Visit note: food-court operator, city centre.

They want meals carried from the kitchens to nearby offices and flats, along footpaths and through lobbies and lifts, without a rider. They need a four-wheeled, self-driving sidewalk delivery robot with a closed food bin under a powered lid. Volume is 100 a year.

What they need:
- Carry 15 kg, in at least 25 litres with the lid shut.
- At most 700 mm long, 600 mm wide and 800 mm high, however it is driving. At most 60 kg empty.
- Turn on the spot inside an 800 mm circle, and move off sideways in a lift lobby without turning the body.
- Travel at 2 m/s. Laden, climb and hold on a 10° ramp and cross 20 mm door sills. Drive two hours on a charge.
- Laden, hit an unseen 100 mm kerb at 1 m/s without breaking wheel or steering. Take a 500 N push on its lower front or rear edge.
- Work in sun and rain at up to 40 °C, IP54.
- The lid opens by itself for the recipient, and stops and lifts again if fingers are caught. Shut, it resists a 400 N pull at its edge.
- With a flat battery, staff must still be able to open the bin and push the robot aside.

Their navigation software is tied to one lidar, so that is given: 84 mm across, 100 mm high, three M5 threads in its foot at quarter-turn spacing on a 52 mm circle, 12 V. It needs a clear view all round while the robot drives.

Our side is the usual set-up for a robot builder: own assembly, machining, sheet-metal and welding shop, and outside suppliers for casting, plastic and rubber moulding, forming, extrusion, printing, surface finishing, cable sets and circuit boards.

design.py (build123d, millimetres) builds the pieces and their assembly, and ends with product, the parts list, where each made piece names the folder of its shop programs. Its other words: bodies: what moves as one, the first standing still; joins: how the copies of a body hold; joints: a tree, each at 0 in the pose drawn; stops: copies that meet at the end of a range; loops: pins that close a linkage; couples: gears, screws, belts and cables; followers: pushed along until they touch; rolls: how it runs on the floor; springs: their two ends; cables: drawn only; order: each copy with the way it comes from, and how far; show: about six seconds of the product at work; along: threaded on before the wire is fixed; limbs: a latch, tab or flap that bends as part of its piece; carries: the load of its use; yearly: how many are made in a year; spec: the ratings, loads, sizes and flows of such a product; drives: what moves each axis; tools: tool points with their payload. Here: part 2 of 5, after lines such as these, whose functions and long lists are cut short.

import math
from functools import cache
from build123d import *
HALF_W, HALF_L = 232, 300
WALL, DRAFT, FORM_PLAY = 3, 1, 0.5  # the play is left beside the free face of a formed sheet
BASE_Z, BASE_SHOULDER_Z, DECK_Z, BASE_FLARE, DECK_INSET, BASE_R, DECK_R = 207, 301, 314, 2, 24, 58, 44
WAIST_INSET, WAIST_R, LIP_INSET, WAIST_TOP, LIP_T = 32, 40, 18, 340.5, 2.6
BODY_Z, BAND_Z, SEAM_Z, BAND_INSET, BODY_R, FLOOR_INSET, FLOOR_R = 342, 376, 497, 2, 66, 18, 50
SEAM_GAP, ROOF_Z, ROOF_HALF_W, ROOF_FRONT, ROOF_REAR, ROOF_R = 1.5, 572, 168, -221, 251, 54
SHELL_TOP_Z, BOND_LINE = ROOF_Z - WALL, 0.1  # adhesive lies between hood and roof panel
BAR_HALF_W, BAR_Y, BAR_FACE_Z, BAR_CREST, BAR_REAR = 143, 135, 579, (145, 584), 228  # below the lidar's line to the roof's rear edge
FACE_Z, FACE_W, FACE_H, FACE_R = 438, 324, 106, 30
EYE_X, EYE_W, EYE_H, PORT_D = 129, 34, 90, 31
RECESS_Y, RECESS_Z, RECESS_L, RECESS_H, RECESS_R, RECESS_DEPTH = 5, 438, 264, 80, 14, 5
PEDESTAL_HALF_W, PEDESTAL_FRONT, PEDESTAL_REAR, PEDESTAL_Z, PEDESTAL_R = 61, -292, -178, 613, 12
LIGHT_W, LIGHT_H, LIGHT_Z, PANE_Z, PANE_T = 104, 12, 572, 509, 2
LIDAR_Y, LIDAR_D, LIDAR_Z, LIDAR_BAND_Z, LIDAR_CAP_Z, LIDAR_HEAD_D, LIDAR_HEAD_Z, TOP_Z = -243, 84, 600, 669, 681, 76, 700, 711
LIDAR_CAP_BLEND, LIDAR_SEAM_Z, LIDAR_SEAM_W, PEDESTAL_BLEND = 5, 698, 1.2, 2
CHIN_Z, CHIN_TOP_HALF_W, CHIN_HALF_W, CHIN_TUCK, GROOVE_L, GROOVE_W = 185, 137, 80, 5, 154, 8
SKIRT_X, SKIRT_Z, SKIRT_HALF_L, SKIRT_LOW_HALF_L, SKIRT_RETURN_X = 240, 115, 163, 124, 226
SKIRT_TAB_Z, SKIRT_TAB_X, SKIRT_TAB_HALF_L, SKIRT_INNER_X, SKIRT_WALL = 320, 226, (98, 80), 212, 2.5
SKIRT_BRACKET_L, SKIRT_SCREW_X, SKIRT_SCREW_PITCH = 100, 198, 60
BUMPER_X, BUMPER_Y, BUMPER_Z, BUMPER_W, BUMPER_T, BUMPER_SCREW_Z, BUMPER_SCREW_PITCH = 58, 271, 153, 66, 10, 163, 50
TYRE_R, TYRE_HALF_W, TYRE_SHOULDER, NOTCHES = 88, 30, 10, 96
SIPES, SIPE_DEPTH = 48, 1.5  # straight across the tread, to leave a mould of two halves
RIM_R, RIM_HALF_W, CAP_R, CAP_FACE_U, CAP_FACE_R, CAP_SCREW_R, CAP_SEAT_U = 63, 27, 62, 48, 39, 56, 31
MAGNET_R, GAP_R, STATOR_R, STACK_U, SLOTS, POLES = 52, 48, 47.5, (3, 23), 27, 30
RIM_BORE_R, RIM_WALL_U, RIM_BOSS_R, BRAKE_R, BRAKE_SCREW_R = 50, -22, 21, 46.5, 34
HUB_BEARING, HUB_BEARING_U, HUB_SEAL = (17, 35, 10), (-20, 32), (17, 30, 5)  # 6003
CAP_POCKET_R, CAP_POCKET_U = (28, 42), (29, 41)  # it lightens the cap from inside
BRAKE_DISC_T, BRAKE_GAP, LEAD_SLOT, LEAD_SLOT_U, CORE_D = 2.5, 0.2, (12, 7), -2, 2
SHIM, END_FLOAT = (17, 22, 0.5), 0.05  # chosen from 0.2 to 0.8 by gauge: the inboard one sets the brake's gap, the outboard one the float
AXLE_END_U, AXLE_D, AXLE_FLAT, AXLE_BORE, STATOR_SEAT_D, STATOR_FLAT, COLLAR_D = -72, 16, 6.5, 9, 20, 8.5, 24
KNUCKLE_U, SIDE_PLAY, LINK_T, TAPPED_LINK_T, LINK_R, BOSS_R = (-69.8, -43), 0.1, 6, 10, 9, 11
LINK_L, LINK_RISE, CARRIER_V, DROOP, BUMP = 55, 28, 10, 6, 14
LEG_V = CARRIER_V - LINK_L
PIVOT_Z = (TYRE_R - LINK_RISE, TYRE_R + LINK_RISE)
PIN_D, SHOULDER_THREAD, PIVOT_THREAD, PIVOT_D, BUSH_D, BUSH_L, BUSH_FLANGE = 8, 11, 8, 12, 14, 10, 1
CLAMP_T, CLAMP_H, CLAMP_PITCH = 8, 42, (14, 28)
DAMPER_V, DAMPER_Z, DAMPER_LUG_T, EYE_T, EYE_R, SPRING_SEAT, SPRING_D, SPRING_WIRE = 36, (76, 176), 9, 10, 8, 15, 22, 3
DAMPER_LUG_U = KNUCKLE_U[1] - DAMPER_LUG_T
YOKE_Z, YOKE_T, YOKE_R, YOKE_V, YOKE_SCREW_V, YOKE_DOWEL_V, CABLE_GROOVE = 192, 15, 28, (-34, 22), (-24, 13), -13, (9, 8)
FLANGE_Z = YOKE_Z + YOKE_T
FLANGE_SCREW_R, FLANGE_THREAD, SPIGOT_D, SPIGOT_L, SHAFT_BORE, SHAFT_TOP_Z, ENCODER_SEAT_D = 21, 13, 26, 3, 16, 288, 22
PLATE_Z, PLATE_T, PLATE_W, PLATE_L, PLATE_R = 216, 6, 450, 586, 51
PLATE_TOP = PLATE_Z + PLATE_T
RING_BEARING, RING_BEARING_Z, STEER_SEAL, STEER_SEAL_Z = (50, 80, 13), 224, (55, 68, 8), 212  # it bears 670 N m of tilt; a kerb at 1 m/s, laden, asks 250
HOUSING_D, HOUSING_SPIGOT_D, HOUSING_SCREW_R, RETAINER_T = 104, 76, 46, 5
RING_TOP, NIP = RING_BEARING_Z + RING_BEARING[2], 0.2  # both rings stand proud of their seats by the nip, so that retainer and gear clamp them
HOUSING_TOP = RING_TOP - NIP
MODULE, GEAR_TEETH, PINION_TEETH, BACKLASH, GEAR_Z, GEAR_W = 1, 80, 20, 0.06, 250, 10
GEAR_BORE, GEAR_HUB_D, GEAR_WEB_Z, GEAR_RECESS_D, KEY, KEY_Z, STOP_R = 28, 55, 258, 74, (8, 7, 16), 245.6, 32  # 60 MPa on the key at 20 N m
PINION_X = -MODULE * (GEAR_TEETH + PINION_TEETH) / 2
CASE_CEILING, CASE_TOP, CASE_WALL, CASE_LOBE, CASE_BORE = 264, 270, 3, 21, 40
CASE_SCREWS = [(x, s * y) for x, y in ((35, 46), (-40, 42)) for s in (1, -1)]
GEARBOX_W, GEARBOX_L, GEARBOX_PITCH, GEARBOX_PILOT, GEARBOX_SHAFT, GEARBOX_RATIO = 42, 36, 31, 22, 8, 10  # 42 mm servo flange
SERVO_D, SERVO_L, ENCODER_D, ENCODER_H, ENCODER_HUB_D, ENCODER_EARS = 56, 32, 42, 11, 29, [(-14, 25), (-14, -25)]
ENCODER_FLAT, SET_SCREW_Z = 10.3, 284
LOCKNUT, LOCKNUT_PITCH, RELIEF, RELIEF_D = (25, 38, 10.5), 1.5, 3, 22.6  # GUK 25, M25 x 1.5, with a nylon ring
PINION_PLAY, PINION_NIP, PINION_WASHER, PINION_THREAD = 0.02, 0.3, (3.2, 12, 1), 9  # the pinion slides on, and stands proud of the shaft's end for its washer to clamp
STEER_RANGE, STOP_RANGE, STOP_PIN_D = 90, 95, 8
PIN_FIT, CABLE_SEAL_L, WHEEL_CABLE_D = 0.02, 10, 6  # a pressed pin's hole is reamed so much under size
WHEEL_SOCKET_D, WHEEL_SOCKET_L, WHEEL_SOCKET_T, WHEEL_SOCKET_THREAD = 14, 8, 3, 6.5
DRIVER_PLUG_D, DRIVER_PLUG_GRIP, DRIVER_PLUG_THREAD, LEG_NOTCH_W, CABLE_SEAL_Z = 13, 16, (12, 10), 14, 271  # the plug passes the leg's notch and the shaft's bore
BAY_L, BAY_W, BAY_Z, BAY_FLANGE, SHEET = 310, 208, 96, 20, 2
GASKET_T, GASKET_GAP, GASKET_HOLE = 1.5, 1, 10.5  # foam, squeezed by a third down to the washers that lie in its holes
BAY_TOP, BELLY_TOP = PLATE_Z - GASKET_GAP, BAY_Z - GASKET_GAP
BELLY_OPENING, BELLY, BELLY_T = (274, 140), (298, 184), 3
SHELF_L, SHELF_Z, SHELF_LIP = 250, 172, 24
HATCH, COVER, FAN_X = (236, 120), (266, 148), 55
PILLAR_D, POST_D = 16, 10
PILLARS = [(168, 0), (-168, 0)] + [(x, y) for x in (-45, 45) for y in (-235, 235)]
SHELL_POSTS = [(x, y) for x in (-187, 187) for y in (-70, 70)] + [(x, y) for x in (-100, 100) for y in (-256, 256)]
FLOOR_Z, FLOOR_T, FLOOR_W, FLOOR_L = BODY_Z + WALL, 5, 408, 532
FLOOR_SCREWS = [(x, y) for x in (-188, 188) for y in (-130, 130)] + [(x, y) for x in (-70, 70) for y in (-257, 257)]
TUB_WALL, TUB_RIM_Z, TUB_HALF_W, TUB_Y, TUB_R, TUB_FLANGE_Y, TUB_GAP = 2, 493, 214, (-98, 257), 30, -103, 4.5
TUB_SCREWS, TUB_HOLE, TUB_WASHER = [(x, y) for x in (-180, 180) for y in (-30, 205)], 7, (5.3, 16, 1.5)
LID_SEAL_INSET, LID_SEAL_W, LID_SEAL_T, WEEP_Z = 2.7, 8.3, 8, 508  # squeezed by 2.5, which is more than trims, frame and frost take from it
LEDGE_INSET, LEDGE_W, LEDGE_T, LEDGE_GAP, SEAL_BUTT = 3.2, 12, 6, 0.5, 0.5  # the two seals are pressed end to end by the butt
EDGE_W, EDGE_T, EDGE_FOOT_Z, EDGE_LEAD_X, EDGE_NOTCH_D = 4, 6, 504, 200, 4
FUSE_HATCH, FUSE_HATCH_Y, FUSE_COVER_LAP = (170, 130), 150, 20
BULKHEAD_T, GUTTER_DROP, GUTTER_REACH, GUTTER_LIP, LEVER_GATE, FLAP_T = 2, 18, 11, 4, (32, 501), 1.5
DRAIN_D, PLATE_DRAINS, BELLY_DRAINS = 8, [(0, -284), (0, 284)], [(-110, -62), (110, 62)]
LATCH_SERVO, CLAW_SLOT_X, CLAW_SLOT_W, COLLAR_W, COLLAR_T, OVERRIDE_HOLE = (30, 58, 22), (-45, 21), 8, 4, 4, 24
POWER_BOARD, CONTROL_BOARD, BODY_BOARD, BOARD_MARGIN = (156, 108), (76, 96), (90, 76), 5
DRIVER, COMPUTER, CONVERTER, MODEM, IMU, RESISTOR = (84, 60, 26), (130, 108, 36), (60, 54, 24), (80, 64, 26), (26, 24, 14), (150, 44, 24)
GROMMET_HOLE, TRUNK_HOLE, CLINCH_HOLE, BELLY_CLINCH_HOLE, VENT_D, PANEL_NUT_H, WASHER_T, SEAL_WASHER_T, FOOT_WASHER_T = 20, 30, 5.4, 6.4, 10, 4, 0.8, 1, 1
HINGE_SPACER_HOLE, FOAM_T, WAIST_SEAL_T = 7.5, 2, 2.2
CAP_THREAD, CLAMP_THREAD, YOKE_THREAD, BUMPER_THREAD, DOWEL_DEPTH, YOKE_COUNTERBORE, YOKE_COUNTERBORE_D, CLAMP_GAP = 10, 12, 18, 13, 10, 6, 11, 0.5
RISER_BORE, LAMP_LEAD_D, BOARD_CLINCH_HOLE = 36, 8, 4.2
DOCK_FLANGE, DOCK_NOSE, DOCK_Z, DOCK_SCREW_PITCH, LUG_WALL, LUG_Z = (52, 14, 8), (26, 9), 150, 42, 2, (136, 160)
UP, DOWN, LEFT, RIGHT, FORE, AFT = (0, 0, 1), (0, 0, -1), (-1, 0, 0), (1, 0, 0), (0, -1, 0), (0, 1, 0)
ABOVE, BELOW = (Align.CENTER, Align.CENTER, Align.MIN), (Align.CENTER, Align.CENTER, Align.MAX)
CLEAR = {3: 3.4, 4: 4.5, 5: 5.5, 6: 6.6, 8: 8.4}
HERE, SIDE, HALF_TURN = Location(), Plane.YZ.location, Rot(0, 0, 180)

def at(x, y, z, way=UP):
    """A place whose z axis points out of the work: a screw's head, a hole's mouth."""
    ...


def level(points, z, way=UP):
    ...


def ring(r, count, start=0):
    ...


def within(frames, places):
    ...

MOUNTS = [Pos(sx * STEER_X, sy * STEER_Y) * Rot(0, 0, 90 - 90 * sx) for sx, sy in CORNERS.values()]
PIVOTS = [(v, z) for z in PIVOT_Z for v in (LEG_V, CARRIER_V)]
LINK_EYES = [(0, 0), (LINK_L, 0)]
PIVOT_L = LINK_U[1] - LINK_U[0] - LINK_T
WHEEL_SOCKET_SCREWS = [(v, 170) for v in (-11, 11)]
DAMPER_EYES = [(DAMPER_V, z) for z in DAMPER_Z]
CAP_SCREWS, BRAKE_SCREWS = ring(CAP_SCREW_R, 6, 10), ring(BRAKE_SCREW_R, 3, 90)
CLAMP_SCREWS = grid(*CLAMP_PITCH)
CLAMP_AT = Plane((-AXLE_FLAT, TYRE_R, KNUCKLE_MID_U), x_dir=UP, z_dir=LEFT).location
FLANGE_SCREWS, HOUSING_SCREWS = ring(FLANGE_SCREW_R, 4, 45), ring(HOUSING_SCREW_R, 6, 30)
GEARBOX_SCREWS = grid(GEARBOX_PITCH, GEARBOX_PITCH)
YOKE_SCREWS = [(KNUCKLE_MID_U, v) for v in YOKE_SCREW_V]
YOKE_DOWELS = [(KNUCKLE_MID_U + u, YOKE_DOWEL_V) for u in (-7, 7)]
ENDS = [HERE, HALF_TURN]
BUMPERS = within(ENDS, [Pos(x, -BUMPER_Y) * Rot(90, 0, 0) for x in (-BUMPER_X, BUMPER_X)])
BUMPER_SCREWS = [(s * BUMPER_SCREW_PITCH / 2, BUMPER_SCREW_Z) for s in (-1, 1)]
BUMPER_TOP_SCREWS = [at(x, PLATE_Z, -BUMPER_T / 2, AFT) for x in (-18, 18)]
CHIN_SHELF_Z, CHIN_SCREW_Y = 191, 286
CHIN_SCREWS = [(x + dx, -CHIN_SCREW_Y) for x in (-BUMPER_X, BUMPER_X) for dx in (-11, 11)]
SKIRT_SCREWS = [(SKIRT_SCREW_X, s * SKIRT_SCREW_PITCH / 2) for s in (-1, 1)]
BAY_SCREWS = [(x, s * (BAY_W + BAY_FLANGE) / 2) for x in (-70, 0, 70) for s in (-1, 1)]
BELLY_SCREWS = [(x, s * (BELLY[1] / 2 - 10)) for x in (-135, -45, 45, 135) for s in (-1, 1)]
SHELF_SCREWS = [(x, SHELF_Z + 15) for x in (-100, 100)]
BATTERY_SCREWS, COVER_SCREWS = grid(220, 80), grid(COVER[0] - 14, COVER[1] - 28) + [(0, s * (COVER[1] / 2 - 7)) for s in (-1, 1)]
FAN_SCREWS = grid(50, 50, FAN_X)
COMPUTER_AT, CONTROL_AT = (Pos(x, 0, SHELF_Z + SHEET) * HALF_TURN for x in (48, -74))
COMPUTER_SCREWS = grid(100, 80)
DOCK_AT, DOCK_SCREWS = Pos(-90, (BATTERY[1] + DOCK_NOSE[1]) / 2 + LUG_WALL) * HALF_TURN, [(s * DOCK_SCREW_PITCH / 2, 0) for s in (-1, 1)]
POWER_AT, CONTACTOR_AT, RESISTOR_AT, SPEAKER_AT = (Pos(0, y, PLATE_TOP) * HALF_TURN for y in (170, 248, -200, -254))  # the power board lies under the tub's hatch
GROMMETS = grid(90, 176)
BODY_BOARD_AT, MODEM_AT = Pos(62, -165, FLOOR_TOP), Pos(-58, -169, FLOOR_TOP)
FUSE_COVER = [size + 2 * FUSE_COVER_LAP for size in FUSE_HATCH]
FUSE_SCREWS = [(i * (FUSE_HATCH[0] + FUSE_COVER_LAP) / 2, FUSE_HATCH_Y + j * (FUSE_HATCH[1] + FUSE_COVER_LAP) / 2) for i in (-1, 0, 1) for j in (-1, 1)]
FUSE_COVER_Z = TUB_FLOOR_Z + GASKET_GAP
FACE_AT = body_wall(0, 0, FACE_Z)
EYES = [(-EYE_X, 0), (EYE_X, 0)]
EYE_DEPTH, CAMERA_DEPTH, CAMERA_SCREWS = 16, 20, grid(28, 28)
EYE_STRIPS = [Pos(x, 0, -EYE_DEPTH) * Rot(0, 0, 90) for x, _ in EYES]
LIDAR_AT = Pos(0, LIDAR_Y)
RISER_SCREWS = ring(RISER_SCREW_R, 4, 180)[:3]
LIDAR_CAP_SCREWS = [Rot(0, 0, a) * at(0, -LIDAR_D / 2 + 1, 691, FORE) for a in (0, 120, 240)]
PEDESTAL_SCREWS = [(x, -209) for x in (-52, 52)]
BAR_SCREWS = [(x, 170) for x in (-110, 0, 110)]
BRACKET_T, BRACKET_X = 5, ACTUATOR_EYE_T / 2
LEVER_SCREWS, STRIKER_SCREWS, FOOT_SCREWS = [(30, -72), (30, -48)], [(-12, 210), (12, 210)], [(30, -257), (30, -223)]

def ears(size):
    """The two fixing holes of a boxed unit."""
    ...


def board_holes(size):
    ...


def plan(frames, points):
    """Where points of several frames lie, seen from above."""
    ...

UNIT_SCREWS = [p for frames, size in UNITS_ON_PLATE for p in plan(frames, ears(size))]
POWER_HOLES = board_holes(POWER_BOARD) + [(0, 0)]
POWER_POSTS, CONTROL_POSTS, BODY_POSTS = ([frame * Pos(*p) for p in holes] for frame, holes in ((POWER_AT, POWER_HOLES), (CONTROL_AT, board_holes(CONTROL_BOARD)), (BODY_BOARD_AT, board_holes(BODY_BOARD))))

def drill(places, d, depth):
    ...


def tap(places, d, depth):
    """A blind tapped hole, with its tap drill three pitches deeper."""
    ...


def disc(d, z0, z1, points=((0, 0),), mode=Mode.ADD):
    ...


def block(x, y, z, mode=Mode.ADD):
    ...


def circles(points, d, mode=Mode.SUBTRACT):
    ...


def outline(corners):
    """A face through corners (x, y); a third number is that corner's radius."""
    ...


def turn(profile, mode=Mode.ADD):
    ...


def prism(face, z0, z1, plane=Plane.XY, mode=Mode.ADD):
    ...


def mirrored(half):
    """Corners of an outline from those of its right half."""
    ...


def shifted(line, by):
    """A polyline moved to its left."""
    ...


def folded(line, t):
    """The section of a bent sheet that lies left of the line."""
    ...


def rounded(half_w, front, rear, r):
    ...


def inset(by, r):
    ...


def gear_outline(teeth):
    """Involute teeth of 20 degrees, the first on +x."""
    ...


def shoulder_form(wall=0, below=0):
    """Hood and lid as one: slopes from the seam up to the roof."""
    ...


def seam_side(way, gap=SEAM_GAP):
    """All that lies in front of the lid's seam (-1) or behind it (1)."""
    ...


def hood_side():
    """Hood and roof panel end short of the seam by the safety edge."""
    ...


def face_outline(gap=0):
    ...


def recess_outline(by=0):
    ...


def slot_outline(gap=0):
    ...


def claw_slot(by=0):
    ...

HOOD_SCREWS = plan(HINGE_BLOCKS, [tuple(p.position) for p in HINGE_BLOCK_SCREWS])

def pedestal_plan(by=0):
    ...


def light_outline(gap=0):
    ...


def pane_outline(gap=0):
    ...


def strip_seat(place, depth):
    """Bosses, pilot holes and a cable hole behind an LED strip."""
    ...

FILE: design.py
@cache
def make_lidar_cap():
    r = LIDAR_D / 2
    with BuildPart() as part:
        turn([(0, TOP_Z), (r + 0.5, TOP_Z), (r + 0.5, LIDAR_CAP_Z + 3), (r + 2.3, LIDAR_CAP_Z + 3), (r + 2.3, LIDAR_BAND_Z), (r + 0.3, LIDAR_BAND_Z), (r + 0.3, LIDAR_CAP_Z),
              (LIDAR_HEAD_D / 2 + 0.2, LIDAR_CAP_Z), (LIDAR_HEAD_D / 2 + 0.2, TOP_Z - WALL), (0, TOP_Z - WALL)])
        fillet(part.edges().sort_by(Axis.Z)[-1], LIDAR_CAP_BLEND)
        with Locations((0, 0, LIDAR_SEAM_Z)):
            Torus(r + 0.5, LIDAR_SEAM_W / 2, mode=Mode.SUBTRACT)
        for middle, wide in ((0, 36), (-43, 16), (43, 16), (-81, 28), (81, 28), (-136, 34), (136, 34), (180, 16)):
            with Locations(Rot(0, 0, middle) * Pos(0, -r, LIDAR_BAND_Z)):
                Box(wide, 24, LIDAR_CAP_Z - LIDAR_BAND_Z - 1, align=ABOVE, mode=Mode.SUBTRACT)
        drill(within(LIDAR_CAP_SCREWS, [Pos(0, 0, 3)]), 6.2, 3)
        drill(LIDAR_CAP_SCREWS, CLEAR[3], 5)
    return part.part


@cache
def make_rear_bar():
    section = [(BAR_REAR, ROOF_Z), BAR_CREST, (BAR_Y, BAR_FACE_Z), (BAR_Y, ROOF_Z)]
    room = shifted([(BAR_REAR + 8.3, ROOF_Z - 4.1), *section[1:3], (BAR_Y, ROOF_Z - 4)], 2.5)
    with BuildPart() as cavity:
        prism(outline(room), 2.5 - BAR_HALF_W, BAR_HALF_W - 2.5, Plane.YZ)
        disc(10, ROOF_Z - 5, TOP_Z, BAR_SCREWS, Mode.SUBTRACT)
    with BuildPart() as part:
        prism(outline([(BAR_REAR - 4, ROOF_Z), (BAR_REAR - 4, ROOF_Z + 2), (*BAR_CREST, 3), (BAR_Y, BAR_FACE_Z, 3), (BAR_Y, ROOF_Z)]), -BAR_HALF_W, BAR_HALF_W, Plane.YZ)
        fillet([edge for end in part.faces().filter_by(Plane.YZ) for edge in end.edges() if edge.center().Z > ROOF_Z + 2], 1.5)
        add(cavity.part, mode=Mode.SUBTRACT)
        drill(level(BAR_SCREWS, ROOF_Z, DOWN), 2.7, 7.5)
        split(bisect_by=Plane.XY.offset(ROOF_Z + 0.2))
    return part.part


@cache
def make_chin():
    nose = HALF_L + BASE_FLARE
    with BuildPart() as part:
        prism(outline(mirrored([(CHIN_HALF_W, CHIN_Z, 10), (CHIN_TOP_HALF_W, BASE_Z - 1.5), (CHIN_TOP_HALF_W, BASE_Z - 0.3)])), nose - 12, nose, Plane.XZ)
        prism(outline([(-nose, BASE_Z), (CHIN_TUCK - nose, CHIN_Z), (-nose - 1, CHIN_Z)]), -HALF_W, HALF_W, Plane.YZ, Mode.SUBTRACT)
        with Locations(Pos(0, CHIN_TUCK / 2 - nose - 2, (BASE_Z + CHIN_Z) / 2) * Rot(0, 90, 0)):
            Cylinder(GROOVE_W * 0.6, GROOVE_L - GROOVE_W, mode=Mode.SUBTRACT)
            with Locations((0, 0, (GROOVE_L - GROOVE_W) / 2), (0, 0, (GROOVE_W - GROOVE_L) / 2)):
                Sphere(GROOVE_W * 0.6 + 0.05, mode=Mode.SUBTRACT)
        for x in (-BUMPER_X, BUMPER_X):
            block((x - 24, x + 24), (11 - nose, 6 - CHIN_SCREW_Y), (CHIN_SHELF_Z, BASE_Z - 0.3))
            block((x - BUMPER_W / 2 - 0.5, x + BUMPER_W / 2 + 0.5), (9 - nose, 0), (CHIN_Z, CHIN_SHELF_Z), Mode.SUBTRACT)
        drill(level(CHIN_SCREWS, CHIN_SHELF_Z, DOWN), 2.7, 12)
    return part.part


@cache
def make_side_panel():
    """A shallow dish with bevelled walls, bonded behind the body's side opening."""
    with BuildPart() as part:
        prism(recess_outline(-0.3), -WALL, 0)
        prism(recess_outline(6), -RECESS_DEPTH - 2, -WALL)
        loft([recess_outline(-1.5), Pos(0, 0, -RECESS_DEPTH) * recess_outline(-7)], ruled=True, mode=Mode.SUBTRACT)
    return part.part


@cache
def make_face_carrier():
    with BuildPart() as part:
        prism(face_outline(4), -2 * WALL, -WALL)
        with BuildSketch(Plane.XY.offset(-WALL)):
            with Locations(*EYES):
                RectangleRounded(EYE_W + 3, EYE_H + 6, 12)
            RectangleRounded(38, 38, 5)
        extrude(amount=WALL - EYE_DEPTH - 2)
        disc(7, -CAMERA_DEPTH, -WALL, CAMERA_SCREWS)
        with BuildSketch(Plane.XY.offset(-WALL)):
            with Locations(*EYES):
                RectangleRounded(EYE_W - 3, EYE_H + 1, 9)
            with Locations((-65, 0), (65, 0)):
                RectangleRounded(70, 76, 10)
        extrude(amount=WALL - EYE_DEPTH, mode=Mode.SUBTRACT)
        drill([Pos(0, 0, -WALL)], PORT_D - 5, CAMERA_DEPTH)
        drill(level(CAMERA_SCREWS, -CAMERA_DEPTH, DOWN), 1.7, 8)
        for place in EYE_STRIPS:
            strip_seat(place, 6)
        shelf = TUB_RIM_Z - FACE_Z
        block((BODY_R - HALF_W, HALF_W - BODY_R), (shelf - LEDGE_T, shelf + 1), (-WALL - LEDGE_W, -WALL))  # the hood seal's seat, between the two ledges
        split(bisect_by=Plane(FACE_AT.inverse()).offset(TUB_RIM_Z), keep=Keep.BOTTOM)
    return part.part


BULKHEAD_Y, GUTTER_Z = TUB_FLANGE_Y + BULKHEAD_T, SHELL_TOP_Z - GUTTER_DROP
SHOULDER_SKIN = [(HALF_W, SEAM_Z + SEAM_GAP), (ROOF_HALF_W, SHELL_TOP_Z), (0, SHELL_TOP_Z)]
SHOULDER_SLOPE = (ROOF_HALF_W - HALF_W) / (SHELL_TOP_Z - SEAM_Z - SEAM_GAP)
EDGE_LEAD_FOOT = shifted(SHOULDER_SKIN, (WALL + EDGE_T) / 2)[0]
EDGE_LEAD_Z = EDGE_LEAD_FOOT[1] + (EDGE_LEAD_X - EDGE_LEAD_FOOT[0]) / SHOULDER_SLOPE


@cache
def bulkhead():
    """Half of the wall between bin and electronics. Its gutter lies under the lid's seam and drains through the seam's open foot."""
    seal_x, seal_top = HALF_W - LID_SEAL_INSET - LID_SEAL_W, TUB_RIM_Z + LID_SEAL_T
    down_to = lambda line, z: (line[0][0] + (line[1][0] - line[0][0]) * (z - line[0][1]) / (line[1][1] - line[0][1]), z)
    roof, slope = shifted(SHOULDER_SKIN, WALL + FORM_PLAY), shifted(SHOULDER_SKIN, GUTTER_DROP)
    bed = [(HALF_W, seal_top + BULKHEAD_T), down_to(slope, seal_top + BULKHEAD_T), *slope[1:]]
    band = lambda high: outline(shifted(bed, -high) + shifted(bed, BULKHEAD_T)[::-1])
    room = outline([(0, TUB_RIM_Z), (seal_x, TUB_RIM_Z), (seal_x, seal_top), down_to(roof, seal_top), (*roof[1], 5), roof[2]])
    with BuildPart() as gutter:
        prism(band(GUTTER_LIP), 0, -BULKHEAD_Y, Plane.XZ)
        prism(seam_side(-1, -2 * GUTTER_REACH), TUB_RIM_Z, ROOF_Z, mode=Mode.INTERSECT)
    with BuildPart() as channel:
        prism(outline(bed + [(0, ROOF_Z), (HALF_W, ROOF_Z)]), 0, -BULKHEAD_Y, Plane.XZ)
        prism(seam_side(-1, 2 * (BULKHEAD_T - GUTTER_REACH)), TUB_RIM_Z, ROOF_Z, mode=Mode.INTERSECT)
    with BuildPart() as part:
        block((0, HALF_W), (TUB_FLANGE_Y, BULKHEAD_Y), (TUB_RIM_Z, ROOF_Z))
        block((0, HALF_W), (TUB_FLANGE_Y, TUB_Y[0] + 1), (TUB_RIM_Z, TUB_RIM_Z + BULKHEAD_T))
        add(gutter.part)
        add(channel.part, mode=Mode.SUBTRACT)
        prism(room, 0, HALF_L, Plane.XZ, Mode.INTERSECT)
        block((0, LEVER_GATE[0] / 2), (TUB_FLANGE_Y, BULKHEAD_Y), (LEVER_GATE[1], GUTTER_Z - BULKHEAD_T), Mode.SUBTRACT)
    return part.part


@cache
def make_right_bulkhead():
    """The safety edge's lead is bedded in silicone in a notch of its rim."""
    with BuildPart() as part:
        add(bulkhead())
        drill([at(EDGE_LEAD_X, BULKHEAD_Y, EDGE_LEAD_Z, AFT)], EDGE_NOTCH_D, BULKHEAD_T)
    return part.part


@cache
def make_left_bulkhead():
    with BuildPart() as part:
        add(mirror(bulkhead(), Plane.YZ, mode=Mode.PRIVATE))
    return part.part


# ---------------------------------------------------------------- cut acrylic and foam
def plate_of(face, t, z=0):
    with BuildPart() as part:
        prism(face, z, z + t)
    return part.part


@cache
def make_face_panel():
    with BuildPart() as part:
        with BuildSketch():
            add(face_outline(-0.4))
            with Locations(*EYES):
                SlotOverall(EYE_H + 0.3, EYE_W + 0.3, rotation=90, mode=Mode.SUBTRACT)
            circles([(0, 0)], PORT_D + 0.6)
        extrude(amount=-WALL)
    return part.part


@cache
def make_eye_diffuser():
    with BuildPart() as part:
        with BuildSketch():
            SlotOverall(EYE_H, EYE_W, rotation=90)
        extrude(amount=-WALL)
    return part.part


@cache
def make_camera_window():
    with BuildPart() as part:
        disc(PORT_D, -WALL, 0)
    return part.part


@cache
def make_light_bar():
    return plate_of(light_outline(), PANE_T, -PANE_T)


@cache
def make_pedestal_pane():
    return plate_of(pane_outline(), PANE_T, -PANE_T - 0.5)


@cache
def make_waist_window():
    return plate_of(slot_outline(-0.1), WALL, -WALL)


@cache
def make_roof_panel():
    with BuildPart() as part:
        with BuildSketch(Plane.XY.offset(SHELL_TOP_Z)):
            add(rounded(ROOF_HALF_W - 1, ROOF_FRONT + 1, ROOF_REAR - 1, ROOF_R - 1))
            add(hood_side(), mode=Mode.INTERSECT)
            add(pedestal_plan(0.4), mode=Mode.SUBTRACT)
            circles(HOOD_SCREWS, HINGE_SPACER_HOLE)
        extrude(amount=WALL)
    return part.part


def foam_ring(by, wide, r, z, t):
    with BuildPart() as part:
        with BuildSketch(Plane.XY.offset(z)):
            add(rounded(*inset(by, r)))
            add(rounded(*inset(by + wide, r - wide)), mode=Mode.SUBTRACT)
        extrude(amount=t)
    return part.part


def rim_seal(outside):
    with BuildPart() as part:
        add(foam_ring(LID_SEAL_INSET, LID_SEAL_W, BODY_R - LID_SEAL_INSET, TUB_RIM_Z, LID_SEAL_T))
        prism(outside, TUB_RIM_Z, ROOF_Z, mode=Mode.INTERSECT)
    return part.part


@cache
def make_lid_seal():
    """It lies on the tub's flange and closes the gap to the body's wall; the lid sinks into it."""
    return rim_seal(outline(mirrored([(HALF_W, TUB_FLANGE_Y), (HALF_W, HALF_L)])))


@cache
def make_hood_seal():
    """It lies on the ledges and the face carrier, and comes up with the body shell against the hood's foot."""
    side = HALF_W - LID_SEAL_INSET
    return rim_seal(outline(mirrored([(side, WALL - HALF_L, BODY_R - 0.5), (side, TUB_FLANGE_Y + SEAL_BUTT)])))


@cache
def make_seal_ledge():
    """The right one, bonded inside the body's rim from face carrier to tub; the left is the same, turned over."""
    with BuildPart() as part:
        with BuildSketch():
            add(rounded(*inset(LEDGE_INSET, BODY_R - LEDGE_INSET)))
            add(rounded(*inset(LEDGE_INSET + LEDGE_W, BODY_R - LEDGE_INSET - LEDGE_W)), mode=Mode.SUBTRACT)
        extrude(amount=LEDGE_T)
        block((HALF_W - BODY_R + LEDGE_GAP, HALF_W), (-HALF_L, TUB_FLANGE_Y - LEDGE_GAP), (0, LEDGE_T), Mode.INTERSECT)
    return part.part


@cache
def make_latch_collar():
    """It keeps what runs along the tub's flange out of the claw's slot."""
    with BuildPart() as part:
        prism(claw_slot(COLLAR_W), TUB_RIM_Z, TUB_RIM_Z + COLLAR_T)
        prism(claw_slot(), TUB_RIM_Z, TUB_RIM_Z + COLLAR_T, mode=Mode.SUBTRACT)
    return part.part


FLAP_PLANE, FLAP_Z, FLAP_ROOT_X, FLAP_LAP = Plane.XZ.offset(-BULKHEAD_Y - FLAP_T), (LEVER_GATE[1] - 5, GUTTER_Z - BULKHEAD_T - 0.5), -LEVER_GATE[0] / 2, 10


@cache
def make_lever_flap():
    """Bonded along one edge, it closes the bulkheads' gate up to the lever; the actuator's rod folds it aside."""
    with BuildPart() as part:
        with BuildSketch(FLAP_PLANE):
            add(outline([(x, z, 2) for x, z in ((FLAP_ROOT_X - FLAP_LAP, FLAP_Z[0]), (BRACKET_X - 0.5, FLAP_Z[0]), (BRACKET_X - 0.5, FLAP_Z[1]), (FLAP_ROOT_X - FLAP_LAP, FLAP_Z[1]))]))
        extrude(amount=FLAP_T)
    return part.part


@cache
def make_waist_seal():
    return foam_ring(LIP_INSET + 6, 5, FLOOR_R - 6, WAIST_TOP, WAIST_SEAL_T)


@cache
def make_safety_edge():
    """A finger between it and the closing lid closes its contact, which stops the actuator."""
    foot = SHOULDER_SKIN[0]
    skin = [foot, (foot[0] + (ROOF_Z - foot[1]) * SHOULDER_SLOPE, ROOF_Z), (0, ROOF_Z)]
    under = shifted(skin, EDGE_T)
    with BuildSketch() as band:
        add(seam_side(-1))
        add(hood_side(), mode=Mode.SUBTRACT)
    with BuildPart() as part:
        prism(outline(mirrored([(*under[1], 1), under[0], skin[0], (*skin[1], EDGE_T + 1)])), 0, HALF_L, Plane.XZ)
        prism(band.face(), EDGE_FOOT_Z, ROOF_Z, mode=Mode.INTERSECT)
    return part.part


@cache
def make_seam_tape():
    """Stuck to the safety edge, pressed by the lid."""
    with BuildSketch() as band:
        add(seam_side(-1, SEAM_GAP - 2 * FOAM_T))
        add(seam_side(-1), mode=Mode.SUBTRACT)
    with BuildPart() as part:
        add(shoulder_form())
        prism(rounded(ROOF_HALF_W - 1, ROOF_FRONT, ROOF_REAR, ROOF_R), SHELL_TOP_Z, SHELL_TOP_Z + WALL / 2)
        add(shoulder_form(WALL, 2), mode=Mode.SUBTRACT)
        prism(band.face(), WEEP_Z, ROOF_Z, mode=Mode.INTERSECT)
    return part.part


@cache
def make_lidar_collar():
    """Stretched round the lidar, it closes the gap to the pedestal."""
    with BuildPart() as part:
        with BuildSketch(Plane.XY.offset(PEDESTAL_Z)):
            Circle(LIDAR_D / 2 + 4)
            Circle(LIDAR_D / 2 - 0.6, mode=Mode.SUBTRACT)
        extrude(amount=2)
    return part.part


@cache
def make_splash_seal():
    with BuildPart() as part:
        with BuildSketch(Plane.XY.offset(PLATE_Z)):
            add(rounded(*inset(-0.9, BASE_R + 0.9)))
            RectangleRounded(PLATE_W, PLATE_L, PLATE_R, mode=Mode.SUBTRACT)
        extrude(amount=8)
    return part.part


def gasket(outside, opening, screws, z, y=0):
    with BuildPart() as part:
        with BuildSketch(Plane.XY.offset(z)):
            with Locations((0, y)):
                RectangleRounded(*outside, 6)
                RectangleRounded(*opening, 6, mode=Mode.SUBTRACT)
            circles(screws, GASKET_HOLE)
        extrude(amount=GASKET_T)
    return part.part


@cache
def make_bay_gasket():
    return gasket((BAY_L + 12, BAY_W + 2 * BAY_FLANGE), (BAY_L - 8, BAY_W), BAY_SCREWS, PLATE_Z - GASKET_T)


@cache
def make_belly_gasket():
    return gasket(BELLY, [size + 4 for size in BELLY_OPENING], BELLY_SCREWS, BELLY_TOP)


@cache
def make_fuse_gasket():
    return gasket(FUSE_COVER, FUSE_HATCH, FUSE_SCREWS, FUSE_COVER_Z - GASKET_T, FUSE_HATCH_Y)


# ---------------------------------------------------------------- wheel
RACE_SEAT_R, PILOT_R = HUB_BEARING[1] / 2 - 0.01, MAGNET_R - 0.06  # N7 for the outer rings, which turn
RIM_PROFILE = [(HUB_SEAL[1] / 2, -RIM_HALF_W, 0.5), (RIM_R, -RIM_HALF_W, 0.5), (RIM_R, RIM_HALF_W, 0.5), (MAGNET_R, RIM_HALF_W, 0.5), (MAGNET_R, STACK_U[0] - 1), (RIM_BORE_R, STACK_U[0] - 1),
               (RIM_BORE_R, HUB_BEARING_U[0] + HUB_BEARING[2]), (RACE_SEAT_R, HUB_BEARING_U[0] + HUB_BEARING[2], 0.5), (RACE_SEAT_R, HUB_BEARING_U[0]), (HUB_SEAL[1] / 2, HUB_BEARING_U[0])]
BRAKE_POCKET_R, CAP_SEAT_FLOOR = RIM_BORE_R - 1, HUB_BEARING_U[1] + HUB_BEARING[2]
CAP_PROFILE = [(0, CAP_FACE_U), (24, CAP_FACE_U), (25, CAP_FACE_U - 1), (CAP_FACE_R, CAP_FACE_U - 1), (CAP_R - 2, CAP_SEAT_U + 0.5), (CAP_R, CAP_SEAT_U - 1.5), (CAP_R, RIM_HALF_W), (PILOT_R, RIM_HALF_W),
               (PILOT_R, RIM_HALF_W - 2.5, 0.5), (GAP_R, RIM_HALF_W - 2.5), (GAP_R, CAP_POCKET_U[0]), (26, CAP_POCKET_U[0]), (26, HUB_BEARING_U[1]), (RACE_SEAT_R, HUB_BEARING_U[1], 0.5),
               (RACE_SEAT_R, CAP_SEAT_FLOOR), (15, CAP_SEAT_FLOOR), (15, 44), (0, 44)]
JOURNAL_R, SEAT_R, AXLE_BORE_U = HUB_BEARING[0] / 2 - 0.006, STATOR_SEAT_D / 2 - 0.015, 6  # g6 for the inner rings, which stand still and slide on
SHIM_U = (HUB_BEARING_U[0] + HUB_BEARING[2], HUB_BEARING_U[1] - SHIM[2] - END_FLOAT)
SHOULDER_U = (SHIM_U[0] + SHIM[2], SHIM_U[1])
AXLE_PROFILE = [(AXLE_BORE / 2, AXLE_END_U, 0.5), (AXLE_D / 2 - 0.015, AXLE_END_U, 0.5), (AXLE_D / 2 - 0.015, KNUCKLE_U[1]), (JOURNAL_R, KNUCKLE_U[1], 0.2), (JOURNAL_R, SHOULDER_U[0]),
                (SEAT_R, SHOULDER_U[0], 0.4), (SEAT_R, -STACK_U[0]), (COLLAR_D / 2, -STACK_U[0]), (COLLAR_D / 2, STACK_U[0]), (SEAT_R, STACK_U[0]),
                (SEAT_R, SHOULDER_U[1], 0.4), (JOURNAL_R, SHOULDER_U[1]), (JOURNAL_R, CAP_SEAT_FLOOR, 0.5), (0, CAP_SEAT_FLOOR), (0, AXLE_BORE_U), (AXLE_BORE / 2, AXLE_BORE_U)]
LEAD_SLOT_AT = Plane((0, 0, LEAD_SLOT_U), x_dir=UP, z_dir=LEFT)


def tyre_body():
    side = [(RIM_R, RIM_HALF_W), (RIM_R + 3, TYRE_HALF_W - 1, 4), (TYRE_R - 1.5, TYRE_HALF_W + 1, TYRE_SHOULDER), (TYRE_R, 6, 100)]
    with BuildPart() as part:
        revolve(Plane.XZ * outline(side + [(c[0], -c[1], *c[2:]) for c in reversed(side)]), Axis.Z)
    return part.part


@cache
def make_tyre():
    with BuildPart() as part:
        add(tyre_body())
        with Locations(*[Rot(0, 0, 360 * k / SIPES) * Pos(TYRE_R + 2 - SIPE_DEPTH, 0) for k in range(SIPES)]):
            Box(4, 1.2, 2 * TYRE_HALF_W, mode=Mode.SUBTRACT)
        with Locations(*[Rot(0, 0, 360 * (k + 0.5) / NOTCHES) * Pos(TYRE_R - 3, 0, s * (TYRE_HALF_W - 3)) * Rot(0, s * -35, 0) for k in range(NOTCHES) for s in (-1, 1)]):
            Box(4.2, 2, 14, mode=Mode.SUBTRACT)
    return part.part


@cache
def make_wheel_rim():
    with BuildPart() as part:
        turn(RIM_PROFILE)
        turn([(RIM_BOSS_R, RIM_WALL_U), (BRAKE_POCKET_R, RIM_WALL_U), (BRAKE_POCKET_R, 0), (RIM_BOSS_R, 0)], Mode.SUBTRACT)
        tap(level(CAP_SCREWS, RIM_HALF_W), 4, CAP_THREAD)
        drill(level(BRAKE_SCREWS, RIM_WALL_U), 3, RIM_HALF_W + RIM_WALL_U)
    return part.part


@cache
def make_wheel_cap():
    with BuildPart() as part:
        turn(CAP_PROFILE)
        with BuildSketch(Plane.XY.offset(CAP_POCKET_U[0])):
            Circle(CAP_POCKET_R[1])
            Circle(CAP_POCKET_R[0], mode=Mode.SUBTRACT)
        extrude(amount=CAP_POCKET_U[1] - CAP_POCKET_U[0], mode=Mode.SUBTRACT)
        drill(level(CAP_SCREWS, CAP_FACE_U), 8, CAP_FACE_U - CAP_SEAT_U)
        drill(level(CAP_SCREWS, CAP_SEAT_U), CLEAR[4], CAP_SEAT_U - RIM_HALF_W)
    return part.part


@cache
def make_axle():
    with BuildPart() as part:
        turn(AXLE_PROFILE)
        block((-COLLAR_D, -AXLE_FLAT), (-COLLAR_D, COLLAR_D), (AXLE_END_U, KNUCKLE_U[1]), Mode.SUBTRACT)
        block((-COLLAR_D, -STATOR_FLAT - 0.1), (-COLLAR_D, COLLAR_D), SHOULDER_U, Mode.SUBTRACT)
        with BuildSketch(LEAD_SLOT_AT):  # the cable's single cores sweep out of the bore here
            SlotOverall(*LEAD_SLOT)
        extrude(amount=COLLAR_D, mode=Mode.SUBTRACT)
    return part.part

# ---------------------------------------------------------------- suspension
def lug(z):
    """The thin ear that takes a damper's eye."""
    return outline([(CARRIER_V, z - EYE_R), (DAMPER_V + EYE_R + 0.01, z - EYE_R, EYE_R), (DAMPER_V + EYE_R + 0.01, z + EYE_R, EYE_R - 0.01), (CARRIER_V, z + EYE_R)])


@cache
def make_hub_carrier():
    face, back, reach, r = CLAMP_GAP - AXLE_FLAT, CARRIER_V + BOSS_R, LINK_RISE + BOSS_R, AXLE_D / 2
    half = [(back, reach, BOSS_R - 1), (CARRIER_V - BOSS_R, reach, BOSS_R - 1), (face, CLAMP_H / 2, 10)]
    with BuildPart() as part:
        with BuildSketch(Plane.XY.offset(KNUCKLE_U[0])):
            add(outline([(v, TYRE_R + z, c) for v, z, c in half] + [(v, TYRE_R - z, c) for v, z, c in reversed(half)]))
            with Locations((-r, TYRE_R)):
                SlotOverall(4 * r, 2 * r, mode=Mode.SUBTRACT)
        extrude(amount=KNUCKLE_U[1] - KNUCKLE_U[0])
        prism(lug(DAMPER_Z[0]), DAMPER_LUG_U, KNUCKLE_U[1])
        fillet(part.edges().filter_by(Axis.Z).filter_by(lambda e: abs(e.center().X - back) < 0.01 and abs(abs(e.center().Y - DAMPER_Z[0]) - EYE_R) < 0.01), 5)
        drill(level(PIVOTS[1::2], KNUCKLE_U[1]), BUSH_D, 30)
        drill(level(DAMPER_EYES[:1], KNUCKLE_U[1]), 6, DAMPER_LUG_T)
        tap(within([CLAMP_AT], level(CLAMP_SCREWS, -CLAMP_GAP)), 5, CLAMP_THREAD)
    return part.part


LEG_TOP = SIDE.inverse() * Pos(0, 0, YOKE_Z)


@cache
def make_steering_leg():
    low, high, neck = PIVOT_Z[0] - BOSS_R, PIVOT_Z[1] + 6, DAMPER_Z[1] - EYE_R - 8
    with BuildPart() as part:
        prism(outline([(LEG_V - BOSS_R, low, BOSS_R - 1), (LEG_V + BOSS_R, low, BOSS_R - 1), (LEG_V + BOSS_R, high, 30), (-14, neck, 14), (YOKE_V[1], neck, 3), (YOKE_V[1], YOKE_Z), (YOKE_V[0], YOKE_Z),
                       (YOKE_V[0], neck + 10, 30), (LEG_V - BOSS_R, high + 2, 30)]), *KNUCKLE_U)
        prism(lug(DAMPER_Z[1]), DAMPER_LUG_U, KNUCKLE_U[1])
        fillet(part.edges().filter_by(Axis.Z).filter_by(lambda e: abs(e.center().X - YOKE_V[1]) < 0.01 and abs(abs(e.center().Y - DAMPER_Z[1]) - EYE_R) < 0.01), 4.5)
        with BuildSketch(Plane.XY.offset(KNUCKLE_U[0])):
            with Locations((0, YOKE_Z)):
                SlotOverall(2 * LEG_NOTCH_W, LEG_NOTCH_W, rotation=90)
        extrude(amount=KNUCKLE_U[1] - KNUCKLE_U[0], mode=Mode.SUBTRACT)
        drill(level(PIVOTS[::2], KNUCKLE_U[1]), BUSH_D, 30)
        drill(level(DAMPER_EYES[1:], KNUCKLE_U[1]), 6, DAMPER_LUG_T)
        tap(within([LEG_TOP], level(YOKE_SCREWS, 0)), 6, YOKE_THREAD)
        tap(level(WHEEL_SOCKET_SCREWS, KNUCKLE_U[0], DOWN), 3, WHEEL_SOCKET_THREAD)
        drill(within([LEG_TOP], level(YOKE_DOWELS, 0)), 5, DOWEL_DEPTH)
    return part.part


@cache
def make_steering_yoke():
    with BuildPart() as part:
        prism(outline([(KNUCKLE_U[0], YOKE_V[0], 4), (KNUCKLE_U[1], YOKE_V[0], 20), (YOKE_R, -YOKE_R + 1, YOKE_R - 4), (YOKE_R, YOKE_R, YOKE_R - 4), (-15, YOKE_R, 20), (KNUCKLE_U[1], YOKE_V[1], 20), (KNUCKLE_U[0], YOKE_V[1], 4)]), YOKE_Z, FLANGE_Z)
        drill([Pos(0, 0, FLANGE_Z)], SPIGOT_D, YOKE_T)
        block((KNUCKLE_U[0], 0), (-CABLE_GROOVE[0] / 2, CABLE_GROOVE[0] / 2), (YOKE_Z, YOKE_Z + CABLE_GROOVE[1]), Mode.SUBTRACT)
        drill(level(FLANGE_SCREWS, YOKE_Z, DOWN) + level(YOKE_SCREWS, FLANGE_Z), YOKE_COUNTERBORE_D, YOKE_COUNTERBORE)
        drill(level(FLANGE_SCREWS + YOKE_SCREWS, FLANGE_Z), CLEAR[6], YOKE_T)
        drill(level(YOKE_DOWELS, FLANGE_Z), 5.05, YOKE_T)
    return part.part


def link(hole, t):
    with BuildPart() as part:
        with BuildSketch():
            with Locations((LINK_L / 2, 0)):
                SlotCenterToCenter(LINK_L, 2 * LINK_R)
            circles(LINK_EYES, hole)
        extrude(amount=t)
    return part.part


@cache
def make_plain_link():
    return link(CLEAR[PIVOT_THREAD], LINK_T)


@cache
def make_tapped_link():
    return link(PIVOT_THREAD, TAPPED_LINK_T)


PIVOT_PROFILE = [(PIVOT_THREAD / 2 + 0.1, 0), (PIVOT_D / 2 - 0.015, 0, 0.3), (PIVOT_D / 2 - 0.015, PIVOT_L, 0.3), (PIVOT_THREAD / 2 + 0.1, PIVOT_L)]


@cache
def make_pivot_sleeve():
    """Its screw clamps it between both links, which makes them one frame. At 10 kN its faces open at 21 N m; a bump of 3 g asks 10."""
    with BuildPart() as part:
        turn(PIVOT_PROFILE)
    return part.part


@cache
def make_axle_clamp():
    with BuildPart() as part:
        with BuildSketch():
            RectangleRounded(KNUCKLE_U[1] - KNUCKLE_U[0], CLAMP_H, 3)
            circles(CLAMP_SCREWS, CLEAR[5])
        extrude(amount=CLAMP_T)
    return part.part


# ---------------------------------------------------------------- steering
THREAD_Z = (GEAR_WEB_Z - RELIEF - 0.5, GEAR_WEB_Z + LOCKNUT[2] + 1.5)
SHAFT_PROFILE = [(SHAFT_BORE / 2 + 3, FLANGE_Z - SPIGOT_L), (SPIGOT_D / 2 - 0.015, FLANGE_Z - SPIGOT_L, 0.5), (SPIGOT_D / 2 - 0.015, FLANGE_Z), (STEER_SEAL[0] / 2, FLANGE_Z, 0.5),
                 (STEER_SEAL[0] / 2, RING_BEARING_Z, 0.6), (RING_BEARING[0] / 2 + 0.005, RING_BEARING_Z), (RING_BEARING[0] / 2 + 0.005, HOUSING_TOP, 0.5),
                 (GEAR_BORE / 2 - 0.01, HOUSING_TOP), (GEAR_BORE / 2 - 0.01, THREAD_Z[0], 0.4), (RELIEF_D / 2, THREAD_Z[0]), (RELIEF_D / 2, THREAD_Z[0] + RELIEF), (LOCKNUT[0] / 2, THREAD_Z[0] + RELIEF),
                 (LOCKNUT[0] / 2, THREAD_Z[1], 1), (ENCODER_SEAT_D / 2 - 0.01, THREAD_Z[1]), (ENCODER_SEAT_D / 2 - 0.01, SHAFT_TOP_Z, 0.5), (SHAFT_BORE / 2, SHAFT_TOP_Z, 1), (SHAFT_BORE / 2, FLANGE_Z + 4)]
HOUSING_PROFILE = [(STEER_SEAL[1] / 2, STEER_SEAL_Z, 0.5), (HOUSING_SPIGOT_D / 2, STEER_SEAL_Z, 1), (HOUSING_SPIGOT_D / 2, PLATE_TOP), (HOUSING_D / 2 - 0.025, PLATE_TOP, 0.5), (HOUSING_D / 2 - 0.025, HOUSING_TOP, 0.5),
                   (RING_BEARING[1] / 2, HOUSING_TOP, 0.5), (RING_BEARING[1] / 2, RING_BEARING_Z), (STEER_SEAL[1] / 2, RING_BEARING_Z)]
GEAR_TIP_R, PINION_TIP_R = MODULE * (GEAR_TEETH / 2 + 1), MODULE * (PINION_TEETH / 2 + 1)
GEAR_PROFILE = [(GEAR_BORE / 2, RING_TOP, 0.5), (GEAR_HUB_D / 2, RING_TOP, 0.5), (GEAR_HUB_D / 2, GEAR_Z), (GEAR_TIP_R, GEAR_Z), (GEAR_TIP_R, GEAR_Z + GEAR_W), (GEAR_RECESS_D / 2, GEAR_Z + GEAR_W, 0.5),
                (GEAR_RECESS_D / 2, GEAR_WEB_Z), (GEAR_BORE / 2, GEAR_WEB_Z, 0.5)]
PINION_Z = (GEAR_Z - 0.5 - CASE_TOP, GEAR_Z + GEAR_W + 1 - CASE_TOP)
PINION_PROFILE = [(GEARBOX_SHAFT / 2, PINION_Z[0], 0.3), (PINION_TIP_R, PINION_Z[0]), (PINION_TIP_R, PINION_Z[1]), (GEARBOX_SHAFT / 2, PINION_Z[1], 0.3)]
GEARBOX_END = at(0, 0, PINION_Z[0] + PINION_NIP, DOWN)
GEAR_KEYWAY, PINION_KEYWAY, KEY_DEPTH = (KEY[0], GEAR_BORE / 2 + 3.3), (3, GEARBOX_SHAFT / 2 + 1.4), 4  # DIN 6885
KEY_AT = Plane((GEAR_BORE / 2 - KEY_DEPTH, 0, KEY_Z), x_dir=UP, z_dir=RIGHT).location
STOP_GROOVE_W, STOP_GROOVE_Z = STOP_PIN_D + 2, CASE_CEILING + 3.5


@cache
def make_steering_shaft():
    with BuildPart() as part:
        turn(SHAFT_PROFILE)
        tap(level(FLANGE_SCREWS, FLANGE_Z, DOWN), 6, FLANGE_THREAD)
        with BuildSketch(Plane(KEY_AT)):
            SlotOverall(KEY[2], KEY[0])
        extrude(amount=KEY[1], mode=Mode.SUBTRACT)
        block((ENCODER_FLAT, ENCODER_SEAT_D), (-ENCODER_SEAT_D, ENCODER_SEAT_D), (CASE_TOP + ENCODER_H, SHAFT_TOP_Z), Mode.SUBTRACT)  # in line with the key: it clocks the encoder
    return part.part


@cache
def make_bearing_housing():
    with BuildPart() as part:
        turn(HOUSING_PROFILE)
        drill(level(HOUSING_SCREWS, HOUSING_TOP), CLEAR[6], HOUSING_TOP - PLATE_TOP)
    return part.part


@cache
def make_bearing_retainer():
    with BuildPart() as part:
        with BuildSketch(Plane.XY.offset(RING_TOP)):
            Circle(HOUSING_D / 2 - 0.5)
            circles([(0, 0)], STEER_SEAL[1])
            circles(HOUSING_SCREWS, CLEAR[6])
        extrude(amount=RETAINER_T)
    return part.part


@cache
def make_steering_gear():
    with BuildPart() as part:
        turn(GEAR_PROFILE)
        prism(gear_outline(GEAR_TEETH), RING_TOP, CASE_TOP, mode=Mode.INTERSECT)
        block((0, GEAR_KEYWAY[1]), (-GEAR_KEYWAY[0] / 2, GEAR_KEYWAY[0] / 2), (RING_TOP, CASE_TOP), Mode.SUBTRACT)
        drill([at(STOP_R, 0, GEAR_WEB_Z)], STOP_PIN_D - PIN_FIT, GEAR_WEB_Z - GEAR_Z)
    return part.part


@cache
def make_steering_pinion():
    with BuildPart() as part:
        turn(PINION_PROFILE)
        prism(gear_outline(PINION_TEETH), *PINION_Z, mode=Mode.INTERSECT)
        block((0, PINION_KEYWAY[1]), (-PINION_KEYWAY[0] / 2, PINION_KEYWAY[0] / 2), PINION_Z, Mode.SUBTRACT)
    return part.part


@cache
def case_outline(outside):
    wall = CASE_WALL * outside
    with BuildSketch() as sketch:
        Circle(HOUSING_D / 2 + wall)
        with Locations((PINION_X + CASE_LOBE / 2, 0)):
            RectangleRounded(3 * CASE_LOBE + 2 * wall, 2 * (CASE_LOBE + wall), 6.5 + wall)
        if outside:
            circles(CASE_SCREWS, 13, Mode.ADD)
            with Locations((CASE_SCREWS[2][0] + 6, 0)):
                Rectangle(12, 2 * (CASE_SCREWS[2][1] + 6.5))
            offset(amount=6.5)
            offset(amount=-6.5)
    return sketch.face()


def stop_groove():
    sweep = STOP_RANGE - math.degrees((STOP_GROOVE_W - STOP_PIN_D) / 2 / STOP_R)
    with BuildSketch() as sketch:
        SlotArc(Edge.make_three_point_arc(*[ring(STOP_R, 1, a)[0] for a in (-sweep, 0, sweep)]), STOP_GROOVE_W)
    return sketch.face()


@cache
def make_gear_case():
    with BuildPart() as part:
        prism(case_outline(True), PLATE_TOP, CASE_TOP)
        prism(case_outline(False), PLATE_TOP, CASE_CEILING, mode=Mode.SUBTRACT)
        prism(stop_groove(), CASE_CEILING, STOP_GROOVE_Z, mode=Mode.SUBTRACT)
        drill([Pos(0, 0, CASE_TOP)], CASE_BORE, CASE_TOP - CASE_CEILING)
        drill([Pos(PINION_X, 0, CASE_TOP)], GEARBOX_PILOT, CASE_TOP - CASE_CEILING)
        drill(level(plan([Pos(PINION_X, 0)], GEARBOX_SCREWS), CASE_TOP), CLEAR[3], CASE_TOP - CASE_CEILING)
        drill(level(ENCODER_EARS, CASE_TOP), 3, CASE_TOP - CASE_CEILING)
        drill(level(CASE_SCREWS, CASE_TOP), CLEAR[5], CASE_TOP - PLATE_TOP)
    return part.part


# ---------------------------------------------------------------- base frame
PLATE_TAPS = {6: plan(MOUNTS, HOUSING_SCREWS), 5: plan(MOUNTS, CASE_SCREWS) + BAY_SCREWS + plan(ENDS, SKIRT_SCREWS), 4: COVER_SCREWS + UNIT_SCREWS, 3: plan([POWER_AT], POWER_HOLES)}
PLATE_HOLES = {CLEAR[6]: PILLARS, CLEAR[5]: plan(BUMPERS, [tuple(p.position) for p in BUMPER_TOP_SCREWS]), CLEAR[4]: SHELL_POSTS, DRAIN_D: PLATE_DRAINS}


@cache
def make_main_plate():
    with BuildPart() as part:
        with BuildSketch(Plane.XY.offset(PLATE_Z)):
            RectangleRounded(PLATE_W, PLATE_L, PLATE_R)
            RectangleRounded(*HATCH, 10, mode=Mode.SUBTRACT)
            circles(plan(MOUNTS, [(0, 0)]), HOUSING_SPIGOT_D + 0.3)
            circles(GROMMETS, GROMMET_HOLE)
            circles(plan([SPEAKER_AT], [(0, 0)]), 36)
            for d, points in (PLATE_TAPS | PLATE_HOLES).items():
                circles(points, d)
        extrude(amount=PLATE_T)
    return part.part


def post_profile(d, z0, z1):
    return [(0, z0), (d / 2, z0, 0.5), (d / 2, z1, 0.5), (0, z1)]


PILLAR_PROFILE, SHELL_POST_PROFILE = post_profile(PILLAR_D, PLATE_TOP, FLOOR_Z), post_profile(POST_D, PLATE_TOP, DECK_Z - WALL)
PILLAR_THREAD, SHELL_POST_THREAD = (6, 17), (4, 13)


def post(profile, thread):
    with BuildPart() as part:
        turn(profile)
        tap([at(0, 0, profile[0][1], DOWN), at(0, 0, profile[-1][1])], *thread)
    return part.part


@cache
def make_pillar():
    return post(PILLAR_PROFILE, PILLAR_THREAD)


@cache
def make_shell_post():
    return post(SHELL_POST_PROFILE, SHELL_POST_THREAD)


@cache
def make_bumper_post():
    with BuildPart() as part:
        with BuildSketch():
            add(outline(mirrored([(BUMPER_W / 2, BUMPER_Z, 6), (BUMPER_W / 2, BUMPER_SCREW_Z + 10, 6), (BUMPER_W / 2 - 7, PLATE_Z)])))
            circles(BUMPER_SCREWS, 6)
        extrude(amount=-BUMPER_T)
        tap(BUMPER_TOP_SCREWS, 5, BUMPER_THREAD)
    return part.part


@cache
def make_bumper_bracket():
    reach = CHIN_SCREW_Y + 6.5 - BUMPER_Y
    with BuildPart() as part:
        prism(folded([(reach, CHIN_SHELF_Z), (0, CHIN_SHELF_Z), (0, BUMPER_Z)], WALL), -BUMPER_W / 2, BUMPER_W / 2, Plane.ZY)
        drill(level(BUMPER_SCREWS, WALL), CLEAR[6], WALL)
        drill([at(x + BUMPER_X, CHIN_SHELF_Z, -y - BUMPER_Y, AFT) for x, y in CHIN_SCREWS[:2]], 4, WALL)
    return part.part


@cache
def make_skirt_bracket():
    """Bonded into the skirt, it reaches under the base shell to the main plate: two screws from below free the skirt."""
    x = SKIRT_X - SKIRT_WALL
    with BuildPart() as part:
        prism(folded([(x, BASE_Z - 45), (x, BASE_Z - 10), (SKIRT_SCREW_X + 13, PLATE_Z), (SKIRT_SCREW_X - 9, PLATE_Z)], WALL), -SKIRT_BRACKET_L / 2, SKIRT_BRACKET_L / 2, Plane.XZ)
        drill(level(SKIRT_SCREWS, PLATE_Z), CLEAR[6], WALL)
    return part.part


BAY_WALL_SCREWS = [at(x, sy * BAY_W / 2, z, (0, sy, 0)) for sy in (-1, 1) for x, z in SHELF_SCREWS]
BAY_INSIDE = BAY_W / 2 - SHEET


@cache
def make_bay():
    w, top = BAY_W / 2, BAY_TOP - SHEET
    with BuildPart() as part:
        prism(folded([(-w - BAY_FLANGE, top), (-w, top), (-w, BAY_Z), (w, BAY_Z), (w, top), (w + BAY_FLANGE, top)], SHEET), -BAY_L / 2, BAY_L / 2, Plane.YZ)
        with BuildSketch(Plane.XY.offset(BAY_Z)):
            RectangleRounded(*BELLY_OPENING, 6)
            circles(BELLY_SCREWS, BELLY_CLINCH_HOLE, Mode.ADD)
        extrude(amount=SHEET, mode=Mode.SUBTRACT)
        drill(level(BAY_SCREWS, BAY_TOP), CLEAR[5], SHEET)
        drill(BAY_WALL_SCREWS, CLEAR[4], SHEET)
    return part.part


@cache
def make_bay_end():
    w = BAY_W / 2
    return plate_of(outline(mirrored([(w, BAY_Z, 2 * SHEET), (w, BAY_TOP - 11, 4), (w + BAY_FLANGE, BAY_TOP - 5, 2), (w + BAY_FLANGE, BAY_TOP)])), SHEET)


@cache
def make_belly_cover():
    """The battery is screwed onto it, and comes out with it from below: it plugs into its dock as the cover goes up."""
    with BuildPart() as part:
        with BuildSketch(Plane.XY.offset(BELLY_TOP - BELLY_T)):
            RectangleRounded(*BELLY, 6)
            circles(BELLY_SCREWS + BATTERY_SCREWS, CLEAR[5])
            circles(BELLY_DRAINS, DRAIN_D)
        extrude(amount=BELLY_T)
    return part.part


def dock_nose(by=0):
    long, wide = DOCK_NOSE
    return rounded(long / 2 + by, -wide / 2 - by, wide / 2 + by, 2 + by)


@cache
def make_shelf():
    w = BAY_INSIDE
    with BuildPart() as part:
        prism(folded([(-w, SHELF_Z + SHELF_LIP), (-w, SHELF_Z), (w, SHELF_Z), (w, SHELF_Z + SHELF_LIP)], SHEET), -SHELF_L / 2, SHELF_L / 2, Plane.YZ)
        drill(BAY_WALL_SCREWS, CLINCH_HOLE, 2 * SHEET)
        drill(within([COMPUTER_AT], level(COMPUTER_SCREWS, 0)), CLEAR[4], SHEET)
        drill(CONTROL_POSTS, BOARD_CLINCH_HOLE, SHEET)
        drill(within([DOCK_AT], level(DOCK_SCREWS, SHELF_Z + SHEET)), CLEAR[4], SHEET)
        prism(DOCK_AT * dock_nose(0.3), SHELF_Z, SHELF_Z + SHEET, mode=Mode.SUBTRACT)
    return part.part


@cache
def make_bay_cover():
    with BuildPart() as part:
        with BuildSketch(Plane.XY.offset(PLATE_TOP)):
            RectangleRounded(*COVER, 8)
            circles(COVER_SCREWS, CLEAR[4])
            circles(FAN_SCREWS, CLINCH_HOLE)
            circles([(FAN_X, 0)], 56)
            with Locations((-70, 0)):
                with GridLocations(10, 0, 6, 1):
                    SlotOverall(70, 5, rotation=90, mode=Mode.SUBTRACT)
        extrude(amount=SHEET)
    return part.part


# ---------------------------------------------------------------- upper frame and lid works
ACCESS_HOLES = plan([LIDAR_AT], RISER_SCREWS) + PEDESTAL_SCREWS  # for a straight driver, up to the roof plate
FLOOR_TAPS = {5: FOOT_SCREWS + TUB_SCREWS + FUSE_SCREWS, 4: FLOOR_SCREWS + plan([MODEM_AT], ears(MODEM)), 3: plan([BODY_BOARD_AT], board_holes(BODY_BOARD))}
FLOOR_WINDOWS = [(80, -20, 140, 158), (140, 136, 64, 120), (162, -190, 40, 80)]  # x, y, width, length
